Subject: Robot floor cleaner for our online shop

Hello,

We sell household goods online and want our own robot that vacuums and mops. Buyers have hard floors, short carpets, pets and stairs. We expect 300,000 a year. Most returns in this trade come from hair jams, robots stuck on door sills and parcels dropped on the way.

It must pass under furniture 105 mm high, turn on the spot between chair legs 400 mm apart, cross 18 mm sills and travel at 0.3 m/s. Dry, it may weigh 4 kg at most. It has to map rooms in the dark and stop at stairs. We want room for 300 ml of dust and 200 ml of water, and no puddle where it stops. Suction is 1,500 Pa at the fan. Our rating label says 14.4 V and 24 W average, for three hours a charge. The battery must stay under 100 Wh, so that the robot ships as an ordinary parcel.

Owners should clear hair, empty the dust and fill the water without tools. In its carton it should survive a 1 m drop. It must meet IEC 60335-2-2.

Our dock exists already. It gives 20 V at 1 A through two contacts 79 mm apart, which meet the robot's underside 43 mm behind its front edge. The cloth plate for mopping is also ours and outside this job; the robot only has to wet the floor or cloth in measured amounts.

The maker is a plastics moulder with a hand assembly line. They want simple moulds, with side-moving cores only where a piece can't do without them. Their line has no time for adjustment or for sorting out leads that fit two places.

We can pay 120 euros per robot ex works, without dock and packaging.

Regards,
Product manager

The designer's answer:

**What the brief asks in numbers**

Dry mass is estimated at 3.5 kg, and about 3.7 kg with water, which is 37 N. Three cases size the robot: carpet drag, taken as a quarter of the weight; a wheel climbing an 18 mm edge; and a full tank at the tail.

**1. A round body that turns in its own width**

A square front gives a wider mouth. At the 400 mm limit, though, its corners stand 200 mm ahead and 200 mm aside, so it sweeps 2 × 283 = 566 mm. A round body of 350 mm, with its axle 5 mm behind the middle, sweeps 360 mm.

**2. A laser turret, because rooms are dark**

A camera would keep the top at 79 mm, but it needs light. A bought laser scanner raises the robot to 93 mm, still under 105. A fixed cap on three posts, 1.2 mm above the turning head, takes knocks in the parcel.

**3. Battery ahead, dust in the middle, water behind**

The bin lifts out under a lid and the tank pulls out rearward, so neither blocks the other. The price is balance: 0.23 kg of water, 0.12 m behind the axle, tips the robot back with 0.27 N·m. A steel bar of 120 × 20 × 12 mm (226 g), 0.124 m ahead of the axle, gives 0.27 N·m back. I estimate 2 N left on the caster with a full tank.

**4. Wheels on swinging arms**

A fixed wheel hangs in the air when the belly rides on a sill. Each wheel therefore sits on a 69.7 mm arm that swings 25.5° and drops 28 mm. A tension spring pushes it down with an estimated 8 to 12 N. That is less than the wheel's share of the weight, so on flat floor the arm rests on its stop and the ride height is fixed.

The gear case is the arm, and the motor lies on its pivot.

- *Speed:* 0.3 m/s on a 71 mm tyre is 81 rpm. The 6,000 rpm motor through 54:1 gives 111.
- *Carpet:* a quarter of 37 N is 4.6 N per wheel, or 0.16 N·m, just over the drive's 0.15 rating. The 4 W motor itself gives 6.4 mN·m × 54 × 0.66 = 0.23 N·m.
- *Sill:* 17 N on a wheel, at a lever of 31 mm, needs 0.53 N·m. The drive's peak is 0.6, about 2.6 times the motor's rated torque, for a moment.
- *Lugs:* with the axle 17.5 mm above the sill's edge, a straight climb on a smooth tyre asks for a friction coefficient of 31 / 17.5 = 1.8, more than rubber gives on smooth wood. Eleven gaps, 5.5 mm long and 2.7 mm deep, therefore cross the tread. The tread stands 30.9 mm ahead of the axle at the gap's upper end and 27.8 mm at its lower end, so the edge goes 3 mm in, and the lug above presses straight down on the sill. The gaps are cut into the 71 mm, because the well leaves only 1 mm above the tyre. They run straight across, so the tyre leaves its mould along the axle.
- *Teeth:* at that peak the last mesh carries 36 N. Over a 5.2 mm face at module 0.8, with a form factor of 0.3, that is about 29 MPa.
- *Bearings:* the whole robot on one wheel puts 62 N on the nearer bronze bush, 2.5 MPa; with peak drive torque on top it can reach 100 N, 4 MPa.

Brushed motors with Hall encoders do this at low cost. The fan is brushless, since it runs at up to 15,000 rpm for hours.

**5. A brush that follows the floor**

Suction alone leaves hair in carpet, so a 40 mm roller sweeps into the mouth. Fixed low, it would catch on sills; fixed high, it would miss hard floor. Its deck floats on a pivot: the roller hangs 5 mm clear when up and reaches 0.6 mm below floor level when down. Ahead of it the sole rises at 30°, so a sill lifts the deck. A silicone bellows joins the moving deck to the bin.

I allow 3 N of drag at the roller's edge, 0.06 N·m. The 12 W motor gives 11.5 mN·m × 8.2 × 0.85 = 0.08 N·m. Two side brushes reach 47 mm past the rim; they need about 0.03 N·m, and their 1.5 W, 150 rpm drives have up to 0.095 at that speed.

**6. Air and water**

Air passes roller, bin, pleated filter, fan and exhaust foam, so the fan sees clean air. The fan and scanner come with their own motors.

A wick would go on wetting a parked robot. A small pump feeds three 0.9 mm jets instead. The tank breathes through a valve that opens at 1 kPa, while its water stands at most 31 mm (0.3 kPa) above the jets, so it shouldn't siphon. A second valve shuts the tank's outlet when it is pulled out.

**7. Sills, walls and stairs**

The front underside slopes at 30° and ends 20.3 mm up, just below the bumper's edge at 20.9. The bumper moves 3 mm and works two switches. At 0.3 m/s the robot carries 0.17 J, far more than a soft return leaf absorbs, so solid pads at the bumper's foot and top take the hit. Six infrared sensors watch for edges: two in front, two ahead of the wheels and two behind them.

**8. Battery and leads**

Eight lithium cells give 14.4 V × 5.2 Ah = 75 Wh, under the parcel limit. One main board has a socket for each harness, and only sockets with the same pin-out accept the same plug.

**How it is made**

- *Covers, chassis, ducts, deck:* ABS, injection moulded. At 300,000 a year moulds pay, and they ask for draft and even walls. Most are two-plate moulds; slides are kept for pieces such as the deck, bin, bumper and hinged lids.
- *Wheel arms and carriers:* PC-ABS, for the load.
- *Bin:* clear SAN. *Tank:* smoked PC in two welded halves. Both show their level.
- *Gears:* brass pinion, then acetal and nylon in turn, so like never runs on like.
- *Tyres, roller blades, side brush arms:* TPE moulded over their cores, which saves fitting by hand.
- *Seals:* die-cut foam and rubber, or moulded rubber and silicone.
- *Springs, wires, contacts:* formed from strip or wire.
- *Bought:* motors, fan, pump, scanner, battery, filter, sensors, pins and screws.

**Order of assembly**

1. Fit the water channel, sensors, charging pads, side drives and caster to the chassis.
2. Lower in the brush deck, then the wheel modules. Their carriers close the bearings of both.
3. Add springs, fan, ducts, scanner, pump, ballast and main board; plug in the leads.
4. Fit the bumper and its strip, then the top.
5. Drop in the bin. Plug in the battery from below and close the bottom cover with eight screws.
6. Click on the side brushes and slide in the tank.

*Service without tools:* two latches free the brush guard and the roller tilts out; the caster and side brushes pull off; hair behind a wheel is reached through its hub. The battery needs a screwdriver.

**Check against the brief**

- Height 93 mm, turning width 360 mm: met. The soft side bristles reach further and bend.
- Mass 3.5 kg: met by estimate, to be weighed.
- Speed: met on hard floor. On carpet the drive works just over its 0.15 N·m rating, so its heating is to be tested. Before release the drive must be rated for 0.16, or its reduction raised, to 74:1 at most, which still gives 81 rpm.
- 18 mm sill: to be tested. The nose clears it, the lugs hook 3 mm over its edge and peak torque just suffices, 0.53 of 0.6 N·m. An edge rounded by more than 3 mm gives the lugs less hold. Nor may a gap pass before the edge is in: pushed with half its weight, the robot moves those 3 mm in 35 ms, and at 0.1 m/s a gap takes 55 ms to pass. The controller therefore slows the wheels to 0.1 m/s when they turn and the scanner shows no movement. The caster's bowl and the side brush hubs, 7 and 4 mm above the floor, will rub; if that stops the robot, they must sit higher or slope more.
- Dust about 370 ml: met.
- Water about 230 ml: met; some 20 ml stays below the outlet.
- 1,500 Pa: met as the fan's rating at full power; less arrives at the mouth.
- Three hours at 24 W: 75 / 24 = 3.1 h with a new pack, but the fan alone draws 22 W at full power. In normal running the controller therefore holds it at 10 W, which leaves 14 W for all the rest. As power goes with the cube of speed and pressure with its square, about 890 Pa remain: to be tested. Whether you accept that in place of 1,500 Pa is still open. On carpet 14 W don't suffice: the roller takes 0.06 × 126 / 0.85 = 9 W, the wheels 9.2 × 0.3 / 0.66 = 4 W and the scanner 2 W, before the motors' losses. Three hours at 24 W are missed there, so the roller and, if need be, the fan must turn slower; a bigger pack wouldn't bring the draw down to 24 W. With every motor at its rating the draw is at least 48 W, and it lasts 1.6 h at most.
- Battery under 100 Wh: met.
- Dock: contacts met. At 1 A a charge takes over five hours. There is no beacon receiver, so finding the dock relies on the map: to be tested.
- Mapping in the dark: to be tested.
- Stairs: to be tested. Forward, the front sensors see an edge 24 mm before the caster's roller reaches it, so from 0.3 m/s the robot must brake at 1.9 m/s² or more. Straight backward, the tail overhangs an edge before the two rear sensors see it. They lie 68 − 5 = 63 mm behind the axle, so the controller keeps the robot to 0.1 m/s in reverse and brakes it at 0.5 m/s², which takes 10 mm. With a full tank, only the 2 N on the caster keeps it from tipping over the edge: 0.13 m ahead of the axle they hold 0.26 N·m, and braking takes 3.7 × 0.5 × 0.045 = 0.08 N·m, if the centre of mass lies 45 mm up, as I estimate.
- No puddle: to be tested.
- Measured wetting: at 60 ml/min the controller runs the pump in pulses of 0.2 s, 0.2 ml each; how often is to be tested. There is no fixing yet for your cloth plate, nor a sensor for it; this is open.
- Dust and water without tools: met. Hair: met at roller, side brushes and caster; to be tested behind the wheels, which don't come off by hand and have no room to in their wells. Their hubs therefore have four openings, 17 mm across. On the upturned robot a wheel springs out until its axle stands 3 mm clear of the belly, and an opening beyond the axle at least 13 mm clear. Through it a finger has 17 to 21 mm to go to the hair round the arm's boss; whether it frees long hair is to be tried.
- Leads that fit one place: met. Left and right twins share a plug, as do the wall and carpet sensors, but each lead is too short for the other's socket.
- No adjustment: the assembly has no setting step, but whether the bumper and lift switches trip with all pieces at their limits of size is to be worked out.
- 1 m drop, IEC 60335-2-2: to be tested.
- 120 euros: not costed. Brushed motors, two-plate moulds and overmoulding serve it.

Other trade-offs: the ballast is dead weight, and a side brush clears its wheel only while the wheel is pressed in. The latter stays open: on a sill a wheel can drop part way and catch bristles before its lift switch acts. If it does, the side brushes need a switch of their own that acts sooner, since the wheels must drive on over the sill. Each arm has a lift switch; when either wheel hangs free, the controller stops both wheels and all brushes, so that no finger is caught in a hub's openings.

design.py (build123d, millimetres) builds the pieces and their assembly, and ends with product, the parts list, where each made piece names the folder of its shop programs. Its other words: bodies: what moves as one, the first standing still; joins: how the copies of a body hold; joints: a tree, each at 0 in the pose drawn; stops: copies that meet at the end of a range; couples: gears, screws, belts and cables; followers: pushed along until they touch; springs: their two ends; cables: drawn only; order: each copy with the way it comes from, and how far; show: about six seconds of the product at work; bends: pressed aside as the other moves; limbs: a latch, tab or flap that bends as part of its piece; yearly: how many are made in a year; spec: the ratings, loads, sizes and flows of such a product; drives: what moves each axis. Part 1 of 5:

FILE: design.py
"""Pieces are drawn as the robot drives: X to its right, Y forward, Z up from the floor. POSE turns it over."""

import functools
import math

from build123d import *


# ---------------------------------------------------------------- sizes
WALL, THIN, DRAFT, RIB_DRAFT, LEAD_IN = 2.5, 1.8, 1.0, 0.6, 0.3
BOSS, PILOT, CLEAR = 6.4, 2.3, 3.3  # for 2.9 thread-forming screws
SMALL_BOSS, SMALL_PILOT, SMALL_CLEAR = 4.8, 1.7, 2.5  # for 2.2 thread-forming screws
KNURL = 0.04  # by which a knurl swells a pin

# Body
BODY_R = 175
Z_UNDER, Z_PLATE, Z_SEAM, Z_FACE, Z_TOP, Z_TURRET = 10, 24.5, 47.5, 77.1, 79, 93
Z_FLOOR, Z_SKIN, Z_ROOF = Z_PLATE + WALL, Z_FACE - WALL, Z_SEAM - WALL
CHAMFER_R, CHAMFER_OUT, Z_RIM = 149, 168, 18.5
COVER_WALL, COVER_FRONT_R, COVER_REAR_R = 2.4, 167, 172.6
NOSE_SLOPE, NOSE_SHIFT, Z_NOSE = 30, 4.5, 20.3  # ahead, the chamfer runs out above a 20 mm sill
RAMP_FROM, RAMP_TO = -22, -100  # the underside rises towards the tank
COVER_SCREWS, Z_COVER_SEAT = [(60, 130), (88, 68), (140, 56), (125, -45)], 14
COVER_DRAINS = [(110, -46), (110, -56.5)]
TOWERS, Z_TOWER = [(84, 134), (110.5, -79), (72, -144)], 64
INNER_WALL_R, FRONT_WALLS, SKIRTS = 166.7, [(-7, 7), (19.5, 27.5), (47, 57), (73, 79)], [(41, 56), (73, 110)]  # angles from straight ahead
RIB, RIB_H = 1.5, 11
TOP_RIBS = [(145, -10, 173.5, -10), (145, -25, 171.5, -25), (128, -43.6, 167.5, -43.6), (97, -64, 136, -64), (127, -64, 127, -90), (116, 82, 116, 117.5), (128, 82, 128, 104), (116, 94, 136, 94)]
SHELL_RIBS = [(20, 57.5, 20, 164), (75, 57.5, 75, 147), (0, 100, 131, 100), (62, -110, 132, -110), (72, -86, 72, -156.5), (0, -162, 60, -162), (98.5, -60, 161.5, -60)]
UNDER_RIBS = [(104, -52, 134, -52), (147, 12, 147, -34), (24, 108, 72.5, 108), (72.5, 108, 72.5, 125)]
TUB_X, TUB_FRONT, TUB_REAR, Z_TUB = 98, -11.7, -79, 11.5
TONGUE_X, TONGUE_CORNER, TONGUE_END = 59.5, -127, -145.5
Z_TUB_FLOOR = Z_TUB + WALL
OPENING_FRONT = 60.5
DRAINS = [(0, -37), (36, -70), (-36, -70), (0, -136)]
OUTLET_Y, OUTLET_PITCH, OUTLET_STRIP = -51, 61.5, (133, 8)
RATING_LABEL, MAKER_LABEL, LABEL_Y, LABEL_T = (52, 35), (52, 14), (-91.5, -119.5), 0.2

# Drive wheels
TYRE_D, TYRE_W, RIM_D, TYRE_KEYS, LUG_GAP = 71, 19.5, 62, 11, (5.5, 2.7)  # a gap's length and depth
ARM_X, ARM_ANGLE, ARM_SWING, PIVOT_Y = 126.3, 35.5, 25.5, 63.7
WHEEL_STAGES = [(0.5, 14, 32), (0.6, 13, 37), (0.8, 12, 38), (0.8, 16, 42)]  # module, pinion, wheel: 54 to 1
SHIFT = 0.3
ARM_WALL, ARM_DEPTH, ARM_COVER_T = 2.2, 12.8, 2.2
ARM_RADII = (14.5, 14.5, 14.5, 18.6, 20)  # round each shaft, from the motor to the axle
ARM_SCREWS = [(14, 11), (14, -11), (57.5, 15.8), (57.5, -15.8)]
GEAR_Z, GEAR_H, GEAR_PIN, GEAR_PLAY, WHEEL_FACE = 2.5, 10, 2.5, 0.15, 4.2
SLEEVE_D, TRUNNION_D, HORN_R, HORN_ANGLE, PEG_D = 29, 8, 23, 90 + ARM_ANGLE, 4
HORN_HALF, HORN_W, HORN_NECK = 3.5, 9, 4  # the spring's hook lies in a notch under the horn's head
AXLE_D, AXLE_BUSH, BUSH_Z = 5, (8, 5), (-8.3, -0.5)
Z_WHEEL = -20.8  # the wheel's webbed face, from the arm's inner face
HUB_WINDOW, HUB_SPOKE = (10.5, 27.5), 5  # openings in that face, from radius to radius: a finger reaches through them for hair
TYRE_WELL, ARM_WELL = (103.5, 127, -42, 45), (125.9, 144, -27, 80)
TYRE_SLOT, ARM_SLOT = (104, 128, -37, 45), (120, 144, -21.5, 45)
WELL_WALL, Z_FENDER, Z_TUNNEL = 2.7, 74.2, 65.2
CARRIER_SCREWS, CARRIER_TIES = [(112, -50), (137, -35), (152, 55)], [(0, 6), (0, 6), (-6, 0)]
SPRING_X, SPRING_POST_Y, WHEEL_SPRING = 133.3, -24, (0.9, 7.5)  # wire, outside
TROUGH_D, TROUGH_DEPTH = 8, 1  # in the carrier's roof: the spring sinks into it when the wheel is pressed in
LIFT_SWITCH, LIFT_PRESSED = (122.8, 55.4), 14.5  # the horn presses its lever so far when the wheel hangs free
WHEEL_MOTOR, BRUSH_MOTOR = (24.4, 30.8, 17, 3), (27.7, 37.8, 16, 2.5)  # 370 and 385 frames: across, long, screw pitch, screw
WHEEL_NOSE, BRUSH_NOSE = (6.4, 1.6, 2), (10, 2.6, 2.3)  # the motors' spigot, its height, shaft
MOTOR_TAP, MOTOR_PAD, PINION_W, ENCODER_D, ENCODER_T, ENCODER_TAB = 4.5, 1, 4.5, 24, 1.2, (16, 18.4)

# Caster
CASTER_Y, CASTER_WELL_D, Z_CASTER_ROOF, Z_CASTER_BOSS = 135, 48.4, 33.3, 45
CASTER_D, CASTER_W, CASTER_TRAIL, FORK_D, STEM_D, FORK_RIM, Z_FORK_ROOF = 26, 20.5, 8, 43, 4, 21, 27
GRIP_RING, GRIP_RAMP = (3.7, 0.4), 30  # inside, wire: it closes into its groove when the caster is pulled out for cleaning

# Side brushes
SIDE_BRUSH, SIDE_ANGLES = (116, 89), (13, 119)
DOME, DOME_R, Z_DOME, DOME_FLANK, DOME_FLANK_R = (116, 91), 38.5, 7.6, (88.5, 68), 51
HUB_D, HUB_SEAT_D, Z_HUB, Z_HUB_TOP = 26, 28.5, 4, 10.5
SLEEVE_R, TUFT_R, Z_SLEEVE, TUFT_DROOP = 36, 76, 5.8, 12
SIDE_SQUARE, SIDE_SHAFT_D, SIDE_LEG, SIDE_BARB, Z_SIDE_LEGS = 5, 9, 1.1, 0.5, (12.8, 18.4, 21.2)  # root, barb, tip
SIDE_MOTOR, SIDE_LUGS = (90, 96), [(108, 108), (103, 77), (80, 113)]

# Brush deck
DECK_X, DECK_HALF, DECK_END = 5, 85, 3
ROLLER, ROLLER_R, ROLLER_HALF, ROLLER_TWIST = (34, 25), 20, 80.5, 80
CORE_R, CREST_R, CORE_BORE, FLANGE_D, WIRE_GAP_R = 7.5, 11.5, 11.4, 23, 15
BLADE_T, BLADE_ROOT_R, KEY_R, KEY_D, KEY_PITCH = 1.8, 9.5, 11, 1.5, 11.2  # the blade is moulded through holes in a tongue of the core
TUFT_D, TUFT_DEPTH, TUFT_PITCH, TUFT_SPREAD = 2, 3.5, 5.6, 4.4
DRIVE_SQUARE, DRIVE_TAPER, DRIVE_GRIP, ROLLER_TILT = 5.3, 8, 3.6, 10  # the peg is crowned, so that the roller tilts out of its socket
DRIVE_BUSH, BUSH_SEAT = (10, 13, 4), 2.4
CHAMBER, CHAMBER_R, DECK_REAR, Z_SHELF, Z_GUARD, GUARD_T = (35, 25), 21.5, -8, 26, 8.5, 2
DECK_PIVOT, DECK_PEG, DECK_SWING, DECK_PLAY, STUB_D, STUB_X = (-2, 30.5), (30, 40), 9, 0.8, 5, 104
THROAT_HALF, THROAT_Z, SPOUT_END = 30, (32, 45), -7
BOOT_NECK, BOOT_T, BOOT_ROOT, BOOT_CREST, BOOT_RISE = 4, 1, 2.6, 6, 2.5  # round the throat; the folds are deepest on top, far from the deck's pivot
FOLDS, FOLD_PITCH, FOLD_W, BOOT_CUFF = 2, 8, 5.6, 5
BRUSH_STAGES, BRUSH_LINE = [(0.5, 14, 54), (0.8, 16, 34)], 130  # 8.2 to 1
BRUSH_CASE_DEPTH, BRUSH_CASE_SCREWS = 10.4, [(5, 29), (38.5, 48.2), (-4, 22)]
MOUTH_HALF, MOUTH_Y, GUARD_FRONT, GUARD_CREASE, LIP_EDGE = 83, (21, 55), 59, -3, (49, 10.5)
SKID_Y, DECK_RAMP, Z_BROW = 39, 30, 22  # ahead of the roller the sole rises: dirt passes under it, and a sill lifts it
SQUEEGEE, SQUEEGEE_Y, Z_SQUEEGEE = (165, 8.5, 1), 15.8, 2.8  # wipes the floor behind the mouth
LIP_PITCH, WIRE_D, WIRE_Y, GUARD_TAB_X, Z_GUARD_BARB = 28, 1, (19, 57), 42, 24.3
LATCH_X, LATCH_L, LATCH_Y, LATCH_CUP, LATCH_TRAVEL, LATCH_BITE = 52, 38, (-6.5, 7.5), 17, 4.5, 3.2
LATCH_SPRING, Z_LATCH_SPRING = (0.4, 3.2, 14), 16.4  # wire, outside, fitted
LATCH_PIN, LATCH_PIN_DEPTH, LATCH_FORK = (2, 20), 3, 15.5  # a pin at each end keeps the latch in line
LINT_X, LINT_Y, LINT = (21, 78), 4.5, (8, 5.5, 1)

# Bumper
BUMPER_IN, BUMPER_END, BUMPER_TRAVEL, Z_BUMPER, Z_BUMPER_TOP = 171.6, 3, 3, 20.9, Z_FACE - 0.4
STRIP_IN, Z_STRIP, STRIP_SCREW_R, STRIP_ANGLES = 166, (20.9, 24.1), 169.3, (10, 36, 62, 82)
STRIP_BOSS_H, WELL_WINDOW = 9, (8, 11)  # when the bumper moves aside, a boss enters this window in the wheel well's corner
HOOK, HOOK_R, SEAT_ANGLE, BUMPER_SIDE = (163, 9.5), 1.2, 35, 2.5  # each hook rests in a V, which turns a push from the side into a move back
WINDOW_X, WINDOW_Z, WINDOW_T = 110, (52, 72), 1.7
LEAF_Y, LEAF_Z, LEAF_T, LEAF_W, LEAF_HALF, LEAF_WING, LEAF_ANGLE = 156, 50, 0.4, 8, 10, 40, 12
LEAF_BEND_R, LEAF_TAB, LEAF_SCREW = 2, (8, 8), (0, 150)
BUMPER_SWITCH, SWITCH_ANGLE, LEVER_X, LEVER_SWING = (100, 118), 25, -5.4, 19
SWITCH, SWITCH_HOLES, SWITCH_HOLE, SWITCH_TERMINAL = (12.8, 5.8, 6.5), (3.25, -1), 2.1, (5.08, 3.5)  # D2F

# Sensors, contacts, electronics
CLIFFS = [(158, 16.5), (158, 78), (161, 115)]  # radius, angle from straight ahead
CLIFF, CLIFF_EAR, Z_CLIFF, CLIFF_FLANGE, CLIFF_BOARD_T, CLIFF_BAFFLE = (25, 7.6), 16.5, 18.3, 1.5, 1.2, 1.6
Z_SENSOR_BOSS = 20
WALL_SENSOR, WALL_SENSOR_AT = (9, 16.5, 9.4), (168, -17.5)  # looks out to the right
MAGNET, REED, BIN_MAGNET, TANK_MAGNET = (6, 3), (3.2, 14, 3.2), (-70, -30), (-92, -90)  # a reed switch under the bin and one over the tank
REED_OFFSET = 5  # each magnet faces one of its reed's blades, not the gap between them
PAD, PAD_SIZE, PAD_T, PAD_FRAME = (39.3, 131.5), (20, 10.5), 0.5, (26, 16.5)
CARPET, CARPET_D = (-39.3, 118), 12.5
BATTERY, BATTERY_Y, Z_BATTERY = (134, 37.5, 37.5), 85, 13.8  # 4S2P pack of 18650 cells
Z_BATTERY_ROOF, PLUG_ROOM, BATTERY_PLUG = 52.7, 12, (66, 76)  # the pack is plugged into the board from below, beside its right end
BALLAST, BALLAST_Y, CRADLE_X = (120, 20, 12), 119, 55  # flat bar: with a full tank it keeps 2 N on the caster
BOARD_X, BOARD_REAR, BOARD_R, Z_BOARD, BOARD_T = 72, 64, 156, 60, 1.6
BOARD_SCREWS, BOARD_RESTS = [(52, 78), (-52, 78), (0, 101), (17, 146), (-17, 146)], [(56, 101), (-56, 101)]
BUTTON, BUTTON_D, ROCKER, SPEAKER, SPEAKER_D = (0, 116), 16, (58, 26), (-109, -108), 26
Z_BUTTON = 73
TACT, PLUNGER_D, BUTTON_TRAVEL = (6, 3.6, 13), 3.5, 0.25  # tact switch 6 x 6 x 13
SIDE_SOCKETS = {"fan": 73, "wheel": 91.5, "brush": 105, "pump": 114, "cliff": 126.5}  # y on the edges; the fan's is on the left only, and there the speaker takes the pump's place
REAR_SOCKETS, FRONT_SOCKET, SENSOR_SOCKET = {"roller": -36, "scanner": 12, "power": 34}, (48, 133), (57, 125.5)

# Top
BRIM_R, SKIN_R, TOP_EDGE = 173, 168.2, 1.5
LID_X, LID_FRONT, LID_HINGE, LID_EDGE, LID_OPEN, Z_RECESS, MAGNET_Y = 96, 55, (-80.5, 76), 3, 105.5, 72.8, 44
LID_PIN, LID_PIN_DEPTH, LID_GAP = (2, 16), 10.5, 0.6
FINGER, LID_FINGER, HANDLE_FINGER = (40, 20), (60, 69.6), (0, 65)  # hollows under the lid's edge and the bin's handle: their size; middle and floor
SCANNER_Y, HEAD_D, CAP_D, CAP_POST_R, SCANNER_EAR_R, Z_SCANNER_EAR = -124, 52, 72, 31.5, 39, 67
GRILLES, GRILLE_PITCH, Z_GRILLE = [(158.4, 28), (220.5, 7)], 1.6, 64  # exhaust and speaker: first angle, slots

# Air
BIN_X, BIN_Y, BIN_Z, BIN_WALL = 80, (-75, -15.3), (18.5, 72.5), 2
Z_BAY, Z_BIN_LID, BIN_SEAL = 62.5, 73.6, (2.3, 1.5)  # the seal's width and thickness
BIN_HINGE, KNUCKLE_R, KNUCKLE_X, BIN_HEEL, BIN_OPEN = (-12.2, BIN_Z[1]), 2.9, (17, 46, 51.5), (4.8, 1), 118
BIN_LATCH_X, BIN_LATCH, Z_BIN_BARB, BIN_LATCH_OPEN = 65, (16, 1.4), 57, 5
HANDLE_D, HANDLE_EYE, HANDLE_X, HANDLE_PIVOT, HANDLE_BAR = 2.5, 3.5, 85.5, (-43, 69.5), -4.5
FILTER, Z_FILTER, PREFILTER_T, PREFILTER_SLOT = (110, 10, 36), 32, 5, 3.7
FAN_Y, FAN_D, FAN_Z, FAN_INLET, FAN_SNOUT = -110, 61, (16, 45.3), 28, (-42, -2, 18)
DUCT_FRONT, DUCT_HALF, DUCT_T, Z_HOOD = -77.3, 48, 2, 60
DUCT_SCREWS, Z_DUCT_BOSS = [(66, -90), (-66, -90), (12, -158)], 54
EXHAUST_X, EXHAUST_Y, Z_EXHAUST, EXHAUST_FOAM_Y, FAN_LEAD = (-61, -35, 4), (-98, -133), 70, -155, (-55, -83)  # tall beside the scanner, and low under it

# Water
TANK_R, TANK_X, TANK_GAP, Z_TANK, Z_WELD, Z_TANK_TOP, TANK_WALL = 174, 124, 0.8, 14, 24.1, 44.4, 2.2
EAR_X, EAR_FRONT, EAR_REAR, EAR_POCKET, TANK_SHOULDER, TANK_CREASE = 100, -63, -91.5, (103.5, 119.5, -67, -89), -110, -97
GRIP_HALF, GRIP_R = 30.5, (156.5, 168)
TANK_FLANGE, LEDGE_Y, LEDGE_T, LEDGE_RAMP = 3, (-84, -98), 2, (2, 1)  # on each side a ledge of the chassis carries the tank's flange
LEDGE_WALL, SHUT_DRAFT = 3.4, 3  # the shaft over each ledge widens upward, and its wall thins
WELD_STEP = 1  # locates the tank's halves and the channel for welding
VALVE, VALVE_SCREWS = (88, -109), [(101, -104.8), (78.3, -117.6)]
PORT_X, Z_PORT, FILL, TANK_TRAVEL, STRAINER = 88, 20, (88, -119), 60, (16, 7, 6)
PLUG_TAB, PLUG_TETHER, SCOOP = 19, 18, (18, 19, 7)  # from the plug's middle; the hollow under its tab
PUMP_Y, PUMP_D, PUMP_L, PUMP_NOZZLES, PUMP_SCREWS = -92, 21, 40, (54.5, 62.5), [(103.5, -104), (72.5, -124)]
BARB_D, BARB_BORE, BARB_RIDGE, HOSE_D = 3.4, 1.2, 0.22, 5  # for hose 3 x 5
CATCH, CATCH_L, CATCH_W, CATCH_WINDOW = (-80, -86), 35.5, 12, (-111, -133.6)  # with the tank out, the tail rests on the window's rear edge

ADD, CUT, KEEP = Mode.ADD, Mode.SUBTRACT, Mode.INTERSECT
FAR = 200
SIDES = (1, -1)


def sin(angle):
    return math.sin(math.radians(angle))


def cos(angle):
    return math.cos(math.radians(angle))


def tan(angle):
    return math.tan(math.radians(angle))


def polar(r, angle, about=(0, 0)):
    return about[0] + r * cos(angle), about[1] + r * sin(angle)


def both(*places):
    return [(side * x, y) for x, y in places for side in SIDES]


def shafts(stages):
    """Where the shafts of a gear train stand along its line, from the motor."""
    return [sum(m * (a + b) / 2 for m, a, b in stages[:k]) for k in range(len(stages) + 1)]


ARM_SHAFTS, BRUSH_SHAFTS = shafts(WHEEL_STAGES), shafts(BRUSH_STAGES)
ARM_L = ARM_SHAFTS[-1]
HORN = polar(HORN_R, 180 + ARM_ANGLE - HORN_ANGLE, (PIVOT_Y, Z_SEAM))
SPRING_L = round(HORN[0] - HORN_HALF - SPRING_POST_Y - PEG_D / 2, 1)
BRUSH_AXES = [polar(BRUSH_SHAFTS[-1] - s, BRUSH_LINE, ROLLER) for s in BRUSH_SHAFTS]
CASE_X = DECK_X - DECK_HALF - DECK_END
STRIP_SCREWS = both(*[polar(STRIP_SCREW_R, 90 - a) for a in STRIP_ANGLES])
CLIFF_PLACES = [Pos(*polar(r, 90 - s * a)) * Rot(0, 0, -s * a + (0 if s > 0 else 180)) for r, a in CLIFFS for s in SIDES]
CLIFF_SCREWS = [tuple((place * Pos(CLIFF_EAR, 0)).position)[:2] for place in CLIFF_PLACES]
CAP_POSTS = [polar(CAP_POST_R, a) for a in (30, 150, 270)]
SCANNER_EARS = [polar(SCANNER_EAR_R, a) for a in (45, 135, 225, 315)]
BIN_REED, TANK_REED = [(x, y + REED_OFFSET) for x, y in (BIN_MAGNET, TANK_MAGNET)]
TANK_FRONT = TUB_REAR - TANK_GAP
Z_LEDGE = Z_WELD - TANK_FLANGE
Z_LEAF_SEAT = LEAF_Z - 0.2 + LEAF_BEND_R
Z_BALLAST = Z_CASTER_ROOF + WALL
SWITCH_PLAN = Pos(*BUMPER_SWITCH) * Rot(0, 0, -SWITCH_ANGLE)
SWITCH_PEG, SWITCH_SCREW = [tuple((SWITCH_PLAN * Pos(s * SWITCH_HOLES[0], SWITCH_HOLES[1])).position)[:2] for s in SIDES]
LIFT_PEG, LIFT_SCREW = [(LIFT_SWITCH[0] + s * SWITCH_HOLES[0], LIFT_SWITCH[1] + SWITCH_HOLES[1]) for s in SIDES]

REST = (SCANNER_Y + CAP_D / 2 - TOP_EDGE, BRIM_R - TOP_EDGE)
TILT = math.degrees(math.atan2(Z_TURRET - Z_TOP, REST[1] - REST[0]))
POSE = Pos(0, 0, Z_TURRET * cos(TILT) + REST[0] * sin(TILT)) * Rot(-TILT, 0, 0) * Rot(0, 180, 0)


# ---------------------------------------------------------------- sketches and features
def rect(x0, x1, y0, y1, r=0):
    with BuildSketch() as s:
        with Locations(((x0 + x1) / 2, (y0 + y1) / 2)):
            Rectangle(abs(x1 - x0), abs(y1 - y0))
        if r:
            fillet(s.vertices(), r)
    return s.sketch


def oblong(size, at=(0, 0), r=0, grow=0):
    return rect(at[0] - size[0] / 2 - grow, at[0] + size[0] / 2 + grow, at[1] - size[1] / 2 - grow, at[1] + size[1] / 2 + grow, r)


def disc(d, *places):
    with BuildSketch() as s:
        with Locations(*(places or [(0, 0)])):
            Circle(d / 2)
    return s.sketch


def ring(inner, outer, at=(0, 0)):
    return disc(2 * outer, at) - disc(2 * inner, at)


def poly(*points, r=0):
    area = sum(a[0] * b[1] - b[0] * a[1] for a, b in zip(points, points[1:] + points[:1]))
    with BuildSketch() as s:
        Polygon(*(points if area > 0 else points[::-1]), align=None)
        if r:
            fillet(s.vertices(), r)
    return s.sketch


def symmetric(*points, r=0):
    """A polygon from its right half."""
    return poly(*points, *[(-x, y) for x, y in points[::-1] if x], r=r)


def hull(*circles):
    """Circles (x, y, r), taken anticlockwise, and the tangents that join them."""
    turns = [math.degrees(math.atan2(b[1] - a[1], b[0] - a[0]) - math.acos((a[2] - b[2]) / math.dist(a[:2], b[:2]))) for a, b in zip(circles, circles[1:] + circles[:1])]
    with BuildSketch() as s:
        with BuildLine():
            for k, (x, y, r) in enumerate(circles):
                after = circles[(k + 1) % len(circles)]
                CenterArc((x, y), r, turns[k - 1], (turns[k] - turns[k - 1]) % 360)
                Line(polar(r, turns[k], (x, y)), polar(after[2], turns[k], after))
        make_face()
    return s.sketch


def rounded(sketch, r):
    with BuildSketch() as s:
        add(sketch)
        fillet(s.vertices(), r)
    return s.sketch


def grown(sketch, by):
    with BuildSketch() as s:
        add(sketch)
        if by:
            offset(amount=by)
    return s.sketch


def sided(sketch, side):
    return sketch if side > 0 else sketch.mirror(Plane.YZ)


def twin(sketch):
    return sketch + sided(sketch, -1)


def prisms(sketch, start, end, draft=DRAFT, at=None, along="Z"):
    """The sketch drawn out along an axis. Its sides lean in by the draft towards end, and it has its true size at `at` (or at start).
    Along X the sketch reads (y, z), along Y (x, z)."""
    plane, sign = {"Z": (Plane.XY, 1), "X": (Plane.YZ, 1), "Y": (Plane.XZ, -1)}[along]
    start, end, at = sign * start, sign * end, sign * (start if at is None else at)
    solids = []
    for face in sketch.faces():
        solid = Solid.extrude(Pos(0, 0, start) * face, (0, 0, end - start))
        if draft:
            sides = [f for f in solid.faces() if abs(f.normal_at().Z) < 0.01]
            solid = solid.draft(sides, Plane((0, 0, at), z_dir=(0, 0, end - start)), draft)
        solids.append(solid.moved(plane.location))
    return solids


def pull(sketch, start, end, mode=ADD, draft=DRAFT, at=None, along="Z"):
    """A drafted extrusion: a wall from its root, or a pocket from its mouth."""
    add(prisms(sketch, start, end, draft, at, along), mode=mode)


def posts(d, start, end, places=((0, 0),), mode=ADD, draft=RIB_DRAFT, along="Z"):
    """Round bosses, d across at their tips."""
    pull(disc(d, *places), start, end, mode, draft, end, along)


def holes(d, start, end, places=((0, 0),), along="Z"):
    pull(disc(d, *places), start, end, CUT, 0, along=along)


def lead_ins(d, mouth, way, places=((0, 0),), along="Z"):
    """Chamfers the mouths of holes that go in along way (1 or -1)."""
    pull(disc(d + 2 * LEAD_IN, *places), mouth, mouth + way * LEAD_IN, CUT, 45, along=along)


def turned(*points, at=(0, 0)):
    """A profile of (r, z) revolved about an upright axis; a point marked "arc" is the middle of an arc."""
    with BuildPart() as p:
        with BuildSketch(Plane.XZ):
            with BuildLine():
                for a, b, c in zip(points, points[1:] + points[:1], points[2:] + points[:2]):
                    if len(b) == 3:
                        ThreePointArc(a, b[:2], c)
                    elif len(a) == 2:
                        Line(a, b)
            make_face()
        revolve(axis=Axis.Z)
    return Pos(*at) * p.part


def teeth(module, count, pinion):
    """Involute teeth, 20 degrees. A pinion has a tooth on +x, a wheel a gap on -x."""
    shift = SHIFT if pinion else -SHIFT
    pitch = module * count / 2
    base, root, tip = pitch * cos(20), pitch - module * (1.25 - shift), pitch + module * (1 + shift)
    involute = lambda r: math.degrees(math.sqrt((r / base) ** 2 - 1) - math.acos(base / r))
    half = lambda r: math.degrees((math.pi / 2 + 2 * shift * tan(20) - 0.1) / count) + involute(pitch) - involute(max(r, base))
    foot = max(root, base)
    flank = (foot, (foot + tip) / 2, tip)
    edges = []
    for k in range(count):
        mid = 360 * k / count + (0 if pinion else 180 + 180 / count)
        edges += [Edge.make_three_point_arc(*[polar(r, mid + s * half(r)) for r in flank]) for s in SIDES]
        edges.append(Edge.make_line(polar(tip, mid - half(tip)), polar(tip, mid + half(tip))))
        edges.append(Edge.make_line(polar(root, mid + half(root)), polar(root, mid + 360 / count - half(root))))
        if root < base:
            edges += [Edge.make_line(polar(root, mid + s * half(root)), polar(base, mid + s * half(root))) for s in SIDES]
    return Sketch([Face(Wire(edges))])


def root_r(module, count):
    return module * (count / 2 - 1.25 - SHIFT)


# ---------------------------------------------------------------- outlines that several pieces share
@functools.cache
def tub_plan(grow=0):
    """Bin bay and fan chamber, whose floor is the middle of the underside."""
    with BuildSketch() as s:
        with BuildLine():
            right = [(TUB_X, TUB_FRONT), (TUB_X, TUB_REAR), (TONGUE_X, TUB_REAR), (TONGUE_X, TONGUE_CORNER)]
            Polyline(*[(-x, y) for x, y in right[::-1]], *right)
            ThreePointArc((TONGUE_X, TONGUE_CORNER), (0, TONGUE_END), (-TONGUE_X, TONGUE_CORNER))
        make_face()
        rows = s.vertices().group_by(Axis.Y)
        fillet(rows[0], 14)
        fillet([v for v in s.vertices() if v.Y > TUB_REAR - 1], 3.6)
    return grown(s.sketch, grow)


def tank_reach(grow):
    """All that lies behind the tank's front and between its sides."""
    return symmetric((EAR_X + grow, TANK_FRONT + grow), (EAR_X + grow, EAR_REAR + grow), (TANK_X + grow, EAR_REAR + grow), (TANK_X + grow, TANK_SHOULDER + grow / 3), (TANK_X + grow + 12, TANK_SHOULDER + grow / 3 - 16), (TANK_X + grow + 12, -FAR))


def channel_plan(grow):
    return hull((-OUTLET_PITCH - 1, OUTLET_Y, 4 + grow), (PORT_X, OUTLET_Y, 4 + grow))


def tank_plan(grow=0, r=TANK_R):
    return (tank_reach(grow) & disc(2 * (r + grow))) - tub_plan(TANK_GAP - grow)


def ledge_plans(grow, outward=0):
    """The ledges under the tank's flanges; outward takes in the legs that they hang by."""
    x = TANK_X + TANK_GAP
    return twin(rect(x - grow, x + TANK_FLANGE + outward, LEDGE_Y[0] + grow, LEDGE_Y[1] - grow))


def well_plan(side, grow=0, parts=(TYRE_WELL, ARM_WELL)):
    shapes = [rect(x0 - grow, x1 + grow, y0 - grow, y1 + grow, 2 + grow) for x0, x1, y0, y1 in parts]
    return sided(sum(shapes[1:], shapes[0]), side)


def pad_plan(size, side, notch_r, r):
    """A charging pad or its frame: an oblong with a round bite out of its rear edge."""
    return oblong(size, (side * PAD[0], PAD[1]), r) - disc(2 * notch_r, (side * PAD[0], CARPET[1]))


def cliff_plans(grow):
    return Sketch([(place * oblong(CLIFF, r=1.5 + grow, grow=grow)).face() for place in CLIFF_PLACES])


def cliff_baffles(length):
    return Sketch([(place * oblong((CLIFF_BAFFLE, length))).face() for place in CLIFF_PLACES])


def battery_plan(grow):
    return oblong((BATTERY[0] + PLUG_ROOM, BATTERY[1]), (0, BATTERY_Y), 2 + grow, grow)


def wall_sectors(spans):
    """Wedges between angles from straight ahead, on both sides."""
    return twin(Sketch([poly((0, 0), polar(2 * FAR, 90 - a), polar(2 * FAR, 90 - b)).face() for a, b in spans]))


def ribs(lines):
    shapes = [rect(min(x0, x1) - RIB / 2, max(x0, x1) + RIB / 2, min(y0, y1) - RIB / 2, max(y0, y1) + RIB / 2) for x0, y0, x1, y1 in lines]
    return twin(sum(shapes[1:], shapes[0]))


def dish(z_flat, lift=0):
    """The chamfered underside as a solid, flat at z_flat; lift gives its inner face."""
    slope = (Z_RIM - Z_UNDER) / (CHAMFER_OUT - CHAMFER_R)
    crease = CHAMFER_R + (z_flat - Z_UNDER) / slope
    return turned((0, z_flat + lift), (crease - lift / 5, z_flat + lift), (CHAMFER_OUT - lift / 5, Z_RIM + lift), (BODY_R + 2, Z_RIM + lift + 0.4), (BODY_R + 2, Z_SEAM), (0, Z_SEAM))


def underside(lift):
    """The bottom cover's face with its ramp and the two brush domes."""
    with BuildPart() as dome:
        add(turned((0, Z_DOME + lift), (HUB_SEAT_D / 2, Z_DOME + lift), ((HUB_SEAT_D / 2 + DOME_R) / 2, Z_DOME + lift + 0.3, "arc"), (DOME_R - 0.8 - lift / 2, Z_UNDER + lift - 1.2), (DOME_R + 0.2 - lift / 2, Z_UNDER + lift + 0.3), (DOME_R + 0.5 - lift / 2, Z_STRIP[0]), (0, Z_STRIP[0]), at=DOME))
        pull(disc(2 * (DOME_FLANK_R - lift), DOME_FLANK), Z_STRIP[0] + 1, 0, KEEP, 10, Z_DOME)
    with BuildPart() as p:
        add(dish(Z_UNDER, lift))
        nose = COVER_FRONT_R + NOSE_SHIFT - lift / 4
        with BuildPart(mode=CUT):
            add(turned((nose - Z_NOSE / tan(NOSE_SLOPE), lift), (FAR, lift), (FAR, Z_NOSE + lift + (FAR - nose) * tan(NOSE_SLOPE)), at=(0, -NOSE_SHIFT)))
            pull(rect(-FAR, FAR, -0.5, FAR), 0, Z_SEAM, KEEP, 0)
        rise = (Z_TANK - Z_UNDER) / (RAMP_FROM - RAMP_TO)
        pull(poly((RAMP_FROM + 20, Z_UNDER + lift - 20 * rise), (-FAR, Z_UNDER + lift + (RAMP_FROM + FAR) * rise), (-FAR, 0), (RAMP_FROM + 20, 0)), -FAR, FAR, CUT, 0, along="X")
        add([dome.part, dome.part.mirror(Plane.YZ)])
    return p.part


# ---------------------------------------------------------------- body
def chassis_plate():
    """The plate with its rear wall, the roof over the tank, the bin bay and the fan chamber."""
    rear, front = rect(-FAR, FAR, -FAR, 0), rect(-FAR, FAR, 0, FAR)
    nick = twin(poly((BODY_R - 1.4, 0.1), (BODY_R + 1, 0.1), (BODY_R + 1, -5)))
    with BuildPart() as p:
        pull((disc(2 * CHAMFER_OUT) & front) + bumper_stop(Z_PLATE), Z_PLATE, Z_FLOOR, draft=0)
        pull(disc(2 * BODY_R) & rear, Z_PLATE, Z_SEAM, draft=RIB_DRAFT)
        pull((disc(2 * (BODY_R - WALL)) & rect(-FAR, FAR, -FAR, 5)) - tank_reach(TANK_GAP + WALL), Z_SEAM, Z_FLOOR, CUT, RIB_DRAFT)
        pull(ring(BODY_R - 2.1, BODY_R) & rear, Z_PLATE, Z_BUMPER, draft=RIB_DRAFT)
        pull(nick, Z_PLATE, Z_SEAM + 1, CUT, -RIB_DRAFT)
        pull(nick, Z_PLATE, Z_BUMPER - 1, CUT, -RIB_DRAFT)
        pull(ledge_plans(LEDGE_WALL, WALL), Z_FLOOR, Z_SEAM, draft=RIB_DRAFT)
        pull(tank_plan(TANK_GAP, FAR - 10), Z_RIM, Z_ROOF, CUT, RIB_DRAFT, Z_PLATE)
        pull(tub_plan(), Z_PLATE, Z_TUB, draft=RIB_DRAFT)
        pull(poly((TUB_FRONT + 1, Z_TUB + 2.5), (TUB_FRONT - 3.8, Z_TUB), (TUB_FRONT + 1, Z_TUB)), -FAR, FAR, CUT, 0, along="X")
        pull(tub_plan(-WALL), Z_SEAM, Z_TUB_FLOOR + 1.5, CUT, RIB_DRAFT, Z_PLATE)
        pull(tub_plan(-WALL) & rect(-FAR, FAR, -FAR, TUB_FRONT - 4.5), Z_TUB_FLOOR + 1.5, Z_TUB_FLOOR, CUT, RIB_DRAFT, Z_PLATE)
        pull(rect(PORT_X - 2.2, PORT_X + 2.2, TUB_REAR - 1, TUB_REAR + 4), Z_SEAM + 1, Z_PORT - 2.2, CUT, RIB_DRAFT, Z_PORT - 2.2)
        pull(rect(CATCH[0] - CATCH_W / 2 - 1, CATCH[0] + CATCH_W / 2 + 1, *CATCH_WINDOW, 0.8), Z_ROOF, Z_SEAM, CUT, 0)
        pull(oblong((2 * WALL_SENSOR[0], WALL_SENSOR[1] + 0.1), WALL_SENSOR_AT), Z_SEAM, Z_FLOOR + RIB_H, CUT, RIB_DRAFT, Z_FLOOR + RIB_H)
        pull(oblong(OUTLET_STRIP, (0, OUTLET_Y), 4.4, 0.6) - oblong(OUTLET_STRIP, (0, OUTLET_Y), 3.2, -0.6), Z_TUB, Z_TUB + 0.8, CUT, 0)
        holes(2.8, Z_TUB, Z_TUB_FLOOR, DRAINS)
        outlets = [(k * OUTLET_PITCH, OUTLET_Y) for k in (-1, 0, 1)]
        holes(2.2, Z_TUB, Z_TUB_FLOOR - 1, outlets)
        holes(0.9, Z_TUB, Z_TUB_FLOOR, outlets)  # these jets share the water evenly
        # openings for the deck, the wheels, the side drives' motors, the cliff sensors and the bumper's bosses
        wells = twin(well_plan(1) & rect(-FAR, FAR, -FAR, PIVOT_Y - 2.5))
        back = BUMPER_SIDE * tan(SEAT_ANGLE)
        notches = Sketch([hull((x, y, 3.2), (x - BUMPER_SIDE, y - back, 3.2), (x, y - BUMPER_TRAVEL, 3.2), (x + BUMPER_SIDE, y - back, 3.2)).face() for x, y in STRIP_SCREWS])
        pull(rect(-TUB_X, TUB_X, TUB_FRONT, OPENING_FRONT) + wells + disc(WHEEL_MOTOR[0] + 1, *both(SIDE_MOTOR)) + cliff_plans(0.15) + notches, Z_PLATE, Z_FLOOR, CUT, 0)
    return p.part


def chassis_bay():
    """Walls and ribs that locate the bin, the throat's boot and the fan."""
    with BuildPart() as p:
        pull(rect(-BIN_X - 2, BIN_X + 2, TUB_FRONT - WALL, TUB_FRONT), Z_FLOOR, Z_BAY, draft=RIB_DRAFT)
        pull(twin(rect(BIN_X + 0.6, BIN_X + 3.4, OUTLET_Y + 5.5, TUB_FRONT - 0.4) + rect(BIN_X + 0.6, BIN_X + 3.4, TUB_REAR + 1, OUTLET_Y - 5.5)), Z_TUB_FLOOR, Z_BAY, draft=RIB_DRAFT)
        pull(rect(DECK_X - THROAT_HALF - 3.7, DECK_X + THROAT_HALF + 3.7, TUB_FRONT - 5, TUB_FRONT + 2), Z_TOWER, THROAT_Z[0] - 3.5, CUT, RIB_DRAFT, THROAT_Z[0] - 3.5)
        pull(rect(-TONGUE_X - 3, TONGUE_X + 3, DUCT_FRONT - 1.9, DUCT_FRONT + 0.4), Z_TUB_FLOOR, Z_SEAM, draft=RIB_DRAFT)
        # a pocket takes the flange of the water inlet
        pull(rect(PORT_X - 5.9, PORT_X + 5.9, TUB_REAR + 1, TUB_REAR + WALL + 3.7) - rect(PORT_X - 4.3, PORT_X + 4.3, TUB_REAR, TUB_REAR + WALL + 2.05) - rect(PORT_X - 2.8, PORT_X + 2.8, TUB_REAR, 0), Z_TUB_FLOOR, Z_PORT + 4, draft=RIB_DRAFT)
        pull(twin(rect(BIN_X - 0.2, TUB_X - 1, -30, -28.4)), Z_TUB_FLOOR, Z_FLOOR, draft=RIB_DRAFT)
        pull(twin(rect(45, 46.5, OUTLET_Y + 7, -20) + rect(45, 46.5, BIN_Y[0] + 2, OUTLET_Y - 7)), Z_TUB_FLOOR, BIN_Z[0], draft=RIB_DRAFT)
        pull(channel_plan(1.3) - channel_plan(0.1), Z_TUB_FLOOR, Z_TUB_FLOOR + WELD_STEP, draft=0)
        pull(ring(FAN_D / 2 + 0.1, FAN_D / 2 + 1.7, (0, FAN_Y)) & rect(-FAR, FAR, FAN_Y - 22, FAN_Y + 22), Z_TUB_FLOOR, FAN_Z[0] + 4, draft=RIB_DRAFT)
        posts(3.6, Z_TUB_FLOOR, FAN_Z[1] - 11, [(FAN_SNOUT[0] + 6, FAN_Y + FAN_SNOUT[1] - 1.95), (FAN_SNOUT[0] + 6, FAN_Y + FAN_SNOUT[2] + 1.95)])
    return p.part


def bumper_stop(z):
    """A pad that takes a head-on hit: one at the bumper's foot and one at its top."""
    return disc(2 * (BUMPER_IN - BUMPER_TRAVEL + (z - Z_PLATE) * tan(RIB_DRAFT))) & rect(-10, 10, INNER_WALL_R - WALL, FAR)


def carrier_ties(r):
    """From each of the carrier's screws to the wall beside it."""
    return Sketch([hull((x, y, r), (x + dx, y + dy, r)).face() for (x, y), (dx, dy) in zip(CARRIER_SCREWS, CARRIER_TIES)])


def chassis_well():
    """The right wheel's well. Its rim is the lower half of the arm's bearings, and has notches for the deck."""
    x, y = COVER_SCREWS[2]
    with BuildPart() as boss:  # the cover's boss lies under the arm, so its top is sloped
        posts(BOSS, Z_FLOOR, Z_COVER_SEAT + 1.7, [(x, y)])
        pull(rect(x - 1.5, x + 1.5, y + 2, PIVOT_Y), Z_FLOOR, Z_COVER_SEAT + 4, draft=RIB_DRAFT)
        pull(poly((y - 5, Z_FLOOR - 7.2), (y + 5, Z_FLOOR), (y - 5, Z_FLOOR)), x - 4, x + 4, CUT, 0, along="X")
    with BuildPart() as p:
        pull(well_plan(1, WELL_WALL), Z_FLOOR, Z_SEAM, draft=RIB_DRAFT)
        posts(BOSS, Z_FLOOR, Z_SEAM, CARRIER_SCREWS)
        pull(carrier_ties(0.9), Z_FLOOR, Z_SEAM, draft=RIB_DRAFT)
        pull(well_plan(1), Z_SEAM, Z_FLOOR, CUT, RIB_DRAFT, Z_FLOOR)
        arm_bearings(1)
        pull(deck_slots(), TYRE_WELL[0] - WELL_WALL - 1, TYRE_WELL[0] + 1, CUT, 0, along="X")
        holes(PILOT, Z_SEAM, Z_FLOOR, CARRIER_SCREWS)
        add(boss.part)
    return p.part


def chassis_mounts():
    """What stands on the plate and on the tank's roof."""
    (x, y), wing = HOOK, BUMPER_SIDE + 1.8
    apex = y + HOOK_R / cos(SEAT_ANGLE)
    seat = Pos(x, apex) * symmetric((0, 0), (wing, -wing * tan(SEAT_ANGLE)), (wing, 0), (1, 2.2), (0, 2.2))
    with BuildPart() as p:
        pull(battery_plan(1 + WALL), Z_FLOOR, Z_BATTERY_ROOF + WALL, draft=RIB_DRAFT)
        pull(disc(CASTER_WELL_D + 2 * WALL, (0, CASTER_Y)), Z_FLOOR, Z_CASTER_ROOF + WALL)
        posts(SMALL_BOSS, Z_CASTER_ROOF, Z_BOARD, BOARD_SCREWS[3:])
        posts(SMALL_BOSS, Z_BATTERY_ROOF, Z_BOARD, BOARD_SCREWS[:3])
        cradle = oblong(BALLAST[:2], (0, BALLAST_Y), grow=0.4 + THIN) - oblong(BALLAST[:2], (0, BALLAST_Y), grow=0.4)
        pull(cradle & twin(rect(CRADLE_X, FAR, 0, FAR)), Z_FLOOR, Z_BALLAST + BALLAST[2] - 2, draft=RIB_DRAFT, at=Z_BALLAST)
        pull(twin(oblong((THIN, BALLAST[1] + 2), (CRADLE_X + 1.5, BALLAST_Y))), Z_FLOOR, Z_BALLAST, draft=RIB_DRAFT)
        posts(3, Z_BATTERY_ROOF, Z_BOARD, BOARD_RESTS)
        posts(STEM_D + 4.4, Z_CASTER_ROOF, Z_CASTER_BOSS, [(0, CASTER_Y)])
        posts(BOSS, Z_CASTER_ROOF, Z_LEAF_SEAT, [LEAF_SCREW])
        pull(rect(-8, 8, LEAF_Y - 3.4, LEAF_Y - LEAF_T / 2), Z_CASTER_ROOF, LEAF_Z - 1, draft=RIB_DRAFT)
        holes(SMALL_PILOT, Z_BOARD, Z_BATTERY_ROOF + 1.2, BOARD_SCREWS)
        holes(PILOT, Z_LEAF_SEAT, Z_LEAF_SEAT - 8, [LEAF_SCREW])
        posts(9.8, Z_FLOOR, Z_TOWER, both(*TOWERS[:2]))
        posts(9.8, Z_SEAM, Z_TOWER, both(TOWERS[2]))
        posts(BOSS, Z_SEAM, Z_DUCT_BOSS, DUCT_SCREWS + PUMP_SCREWS + [CATCH])
        pull(ring(SPEAKER_D / 2 + 0.1, SPEAKER_D / 2 + 1.6, SPEAKER), Z_SEAM, Z_SEAM + 3, draft=0)
        pull(ring(INNER_WALL_R - WALL, INNER_WALL_R) & wall_sectors(FRONT_WALLS), Z_FLOOR, Z_SEAM, draft=RIB_DRAFT)
        pull(ribs(TOP_RIBS), Z_FLOOR, Z_FLOOR + RIB_H, draft=RIB_DRAFT)
        posts(SMALL_BOSS, Z_FLOOR, Z_FLOOR + 4, both(*SIDE_LUGS))
        posts(SWITCH_HOLE - 0.2, Z_FLOOR, Z_FLOOR + 3, both(SWITCH_PEG), draft=0)
        pull(twin(seat), Z_FLOOR, Z_FLOOR + 10, draft=RIB_DRAFT)
    return p.part


def chassis_hangers():
    """What hangs under the plate: screw bosses, the frames of the charging pads, the carpet sensor's tube, the tank's ledges and the baffles."""
    with BuildPart() as p:
        posts(BOSS, Z_PLATE, Z_COVER_SEAT + 1.7, both(*COVER_SCREWS[:2], COVER_SCREWS[3]))
        posts(SMALL_BOSS, Z_PLATE, Z_SENSOR_BOSS, CLIFF_SCREWS + both(SWITCH_SCREW))
        pull(twin(pad_plan(PAD_FRAME, 1, 8.5, 2)), Z_PLATE, Z_UNDER, draft=RIB_DRAFT)
        pull(ribs(UNDER_RIBS), Z_PLATE, Z_COVER_SEAT + 2.5, draft=RIB_DRAFT)
        posts(CARPET_D + 4.6, Z_PLATE, Z_UNDER + COVER_WALL + 0.1, [CARPET])
        pull(ledge_plans(0, WALL), Z_PLATE, Z_LEDGE - LEDGE_T, draft=RIB_DRAFT)
        # an opaque baffle parts each cliff sensor's lamp from its receiver, from the panes up to the board
        pull(cliff_baffles(CLIFF[1] + 0.6), Z_PLATE, Z_FLOOR, draft=0)
        pull(cliff_baffles(CLIFF[1]), Z_PLATE, Z_CLIFF, draft=RIB_DRAFT)
        pull(cliff_baffles(CLIFF[1] - 1.6), Z_FLOOR, Z_FLOOR + CLIFF_FLANGE - 0.1, draft=0)
    return p.part


def ledge_shafts():
    """The room over the ledges and their ramps, up through the tank's roof."""
    (front, rear), (run, rise) = LEDGE_Y, LEDGE_RAMP
    with BuildPart() as p:
        pull(ledge_plans(0.1, WALL), Z_SEAM, Z_LEDGE - rise, draft=SHUT_DRAFT, at=Z_LEDGE)
        pull(ledge_plans(WALL), Z_SEAM, Z_LEDGE - rise, KEEP, RIB_DRAFT, Z_LEDGE - LEDGE_T)
        pull(poly((rear, Z_LEDGE - rise), (rear + run, Z_LEDGE), (front + 1, Z_LEDGE), (front + 1, Z_LEDGE - rise)), -FAR, FAR, CUT, 0, along="X")
    return p.part


def make_chassis():
    well = chassis_well()
    pad_slots = Sketch([oblong((1.2, PAD_TAB[0] + 0.4), (x + s * (PAD_SIZE[0] - PAD_T) / 2, y + 1)).face() for x, y in both(PAD) for s in SIDES])
    with BuildPart() as cored:
        end = (BATTERY[0] - PLUG_ROOM) / 2 + 1
        pull(battery_plan(1) - rect(end, end + THIN, BATTERY_Y + 8, FAR), Z_PLATE, Z_BATTERY_ROOF, draft=RIB_DRAFT)  # a rib stops the pack short of its plug
        pull(oblong((14, 18), BATTERY_PLUG, 2), Z_BATTERY_ROOF - 1, Z_BOARD, draft=RIB_DRAFT)
        pull(disc(CASTER_WELL_D, (0, CASTER_Y)), Z_PLATE, Z_CASTER_ROOF)
        posts(STEM_D + 0.2, Z_CASTER_ROOF, Z_CASTER_BOSS, [(0, CASTER_Y)], draft=0)
        for mouth, inward in ((Z_CASTER_ROOF, 1), (Z_CASTER_BOSS, -1)):  # these chamfers close the grip ring
            pull(disc(STEM_D + 1.2, (0, CASTER_Y)), mouth, mouth + inward, draft=GRIP_RAMP)
        posts(6.4, Z_PLATE, Z_TOWER - 2, both(*TOWERS))
        posts(CLEAR, Z_TOWER - 2, Z_TOWER, both(*TOWERS), draft=0)
        posts(PILOT, Z_DUCT_BOSS, Z_ROOF + 1, DUCT_SCREWS + PUMP_SCREWS + [CATCH], draft=0)
        posts(PILOT, Z_COVER_SEAT, Z_PLATE + 0.8, both(*COVER_SCREWS), draft=0)
        posts(SMALL_PILOT, Z_SENSOR_BOSS, Z_FLOOR + 4, both(*SIDE_LUGS) + CLIFF_SCREWS, draft=0)
        posts(SMALL_PILOT - 0.2, Z_SENSOR_BOSS, Z_FLOOR, both(SWITCH_SCREW), draft=0)
        pull(twin(pad_plan((PAD_FRAME[0] - 3.4, PAD_FRAME[1] - 3.4), 1, 10.2, 0.5)), Z_FLOOR, Z_UNDER + THIN, draft=RIB_DRAFT, at=Z_PLATE)
        pull(pad_slots, Z_UNDER, Z_UNDER + THIN, draft=0)
        posts(CARPET_D, Z_UNDER, Z_PLATE, [CARPET])
        posts(CARPET_D, Z_PLATE, Z_FLOOR, [CARPET], draft=0)
        pull(twin(oblong(WELL_WINDOW, (ARM_WELL[1] + WELL_WALL / 2, ARM_WELL[3] - 2))), Z_PLATE, Z_STRIP[1] + STRIP_BOSS_H + 1, draft=RIB_DRAFT)
    with BuildPart() as p:
        add(chassis_plate())
        add([chassis_bay(), well, well.mirror(Plane.YZ), chassis_mounts(), chassis_hangers()])
        add([cored.part, ledge_shafts()], mode=CUT)
    return p.part

def arm_bearings(side):
    """Half of each lies in the chassis and half in the carrier."""
    holes(SLEEVE_D + 0.4, side * (ARM_WELL[0] - WELL_WALL - 1), side * (ARM_WELL[0] + 0.3), [(PIVOT_Y, Z_SEAM)], "X")
    holes(TRUNNION_D + 0.3, side * (ARM_WELL[1] - 1), side * (ARM_WELL[1] + WELL_WALL + 1), [(PIVOT_Y, Z_SEAM)], "X")


def deck_peg_dropped():
    reach = math.dist(DECK_PIVOT, DECK_PEG)
    return polar(reach, math.degrees(math.asin((DECK_PEG[1] - DECK_PIVOT[1]) / reach)) - DECK_SWING, DECK_PIVOT)


def deck_slots():
    """Notches for the deck's pivot and for the peg that limits its drop."""
    low = deck_peg_dropped()
    pivot = hull((*DECK_PIVOT, STUB_D / 2 + 0.15), (DECK_PIVOT[0], Z_SEAM + 4, STUB_D / 2 + 0.45))
    return pivot + poly((low[0] - 4.2, low[1] - STUB_D / 2), (low[0] + 3.2, low[1] - STUB_D / 2), (low[0] + 3.5, Z_SEAM + 1), (low[0] - 4.5, Z_SEAM + 1))


def make_bottom_cover():
    def openings(grow):
        centre = rect(-TUB_X - 0.4 - grow, TUB_X + 0.4 + grow, -FAR, OPENING_FRONT + grow, 2 + grow) + tank_reach(TANK_GAP + grow)
        ears = rect(-TANK_X - TANK_GAP - grow, TANK_X + TANK_GAP + grow, TANK_SHOULDER + 2, EAR_FRONT + TANK_GAP + grow)
        return centre + ears + disc(CASTER_WELL_D + 2 * grow, (0, CASTER_Y))

    outline = (disc(2 * COVER_FRONT_R) & rect(-FAR, FAR, -0.5, FAR)) + (disc(2 * COVER_REAR_R) & rect(-FAR, FAR, -FAR, -0.5))
    with BuildPart() as room:
        add(underside(COVER_WALL))
        pull(openings(THIN), 0, Z_PLATE, CUT, RIB_DRAFT, Z_PLATE)
        posts(HUB_SEAT_D + 2 * THIN, 0, Z_HUB_TOP + 0.6 + THIN, both(SIDE_BRUSH), CUT)
        posts(BOSS + 3.2, 0, Z_COVER_SEAT + 1.7, both(*COVER_SCREWS), CUT)
        pull(battery_plan(2.4) - battery_plan(0.8), 0, Z_BATTERY + 5, CUT, RIB_DRAFT)
    with BuildPart() as p:
        add(underside(0))
        pull(outline, 0, Z_PLATE - 0.05, KEEP, 0)
        add(room.part, mode=CUT)
        # the skirts round the tank lead it onto the chassis's ledges, and the bumper's strip slides on the front edge
        pull(rect(-FAR, FAR, -FAR, EAR_FRONT + 4), Z_LEDGE - 0.2, Z_PLATE, CUT, 0)
        pull(ledge_plans(TANK_GAP), Z_PLATE, Z_LEDGE - LEDGE_T - 0.3, CUT, RIB_DRAFT, Z_LEDGE)
        pull(ring(STRIP_IN - BUMPER_TRAVEL - 0.5, FAR) & rect(-FAR, FAR, -0.5, FAR), Z_STRIP[0] - 0.05, Z_PLATE, CUT, 0)
        pull(openings(0), 0, Z_PLATE, CUT, RIB_DRAFT, Z_PLATE)
        for side in SIDES:
            pull(well_plan(side, 0, (TYRE_SLOT, ARM_SLOT)), 0, Z_PLATE, CUT, 0)
            pull(grown(pad_plan(PAD_FRAME, side, 8.5, 2), 0.2), 0, Z_BATTERY + 2, CUT, 0)
        pull(cliff_plans(0.4), 0, Z_PLATE, CUT, 2, Z_STRIP[0])
        posts(HUB_SEAT_D, 0, Z_HUB_TOP + 0.6, both(SIDE_BRUSH), CUT)
        holes(SIDE_SHAFT_D + 4.4, 0, Z_PLATE, both(SIDE_BRUSH))
        holes(CARPET_D, 0, Z_PLATE, [CARPET])
        holes(3, 0, Z_PLATE, COVER_DRAINS)
        posts(BOSS, 0, Z_COVER_SEAT, both(*COVER_SCREWS), CUT)
        holes(CLEAR, 0, Z_PLATE, both(*COVER_SCREWS))
    return p.part


def label(size):
    with BuildPart() as p:
        pull(oblong(size, r=2), 0, LABEL_T, draft=0)
    return p.part


def make_rating_label():
    return label(RATING_LABEL)


def make_maker_label():
    return label(MAKER_LABEL)


def lid_plan(grow):
    with BuildSketch() as s:
        add(rect(-LID_X - grow, LID_X + grow, LID_HINGE[0] - LID_EDGE - grow, LID_FRONT + grow))
        fillet(s.vertices().group_by(Axis.Y)[-1], 14 + grow)
    return s.sketch


def bin_plan(grow=0):
    return rect(-BIN_X - grow, BIN_X + grow, BIN_Y[0] - grow, BIN_Y[1] + grow, 6 + grow)


def bin_well(grow):
    """The well's ears take the handle, the hinge at the front and the latches at the rear, so that the bin goes in one way only."""
    sides = rect(-HANDLE_X - 1.9 - grow, HANDLE_X + 1.9 + grow, HANDLE_PIVOT[0] - 4.6 - grow, BIN_Y[1] + 0.6 + grow, 1 + grow)
    hinge = rect(KNUCKLE_X[0] - 1 - grow, KNUCKLE_X[2] + 1 + grow, HANDLE_PIVOT[0], BIN_HINGE[0] + BIN_HEEL[0] + 0.6 + grow, 1 + grow)
    latch = oblong((BIN_LATCH[0] + 2, 9.4), (BIN_LATCH_X, BIN_Y[0]), 1 + grow, grow)
    return bin_plan(0.6 + grow) + sides + twin(hinge + latch)


def finger_hollow(y, grow=0):
    return oblong(FINGER, (0, y), 4 + grow, grow)
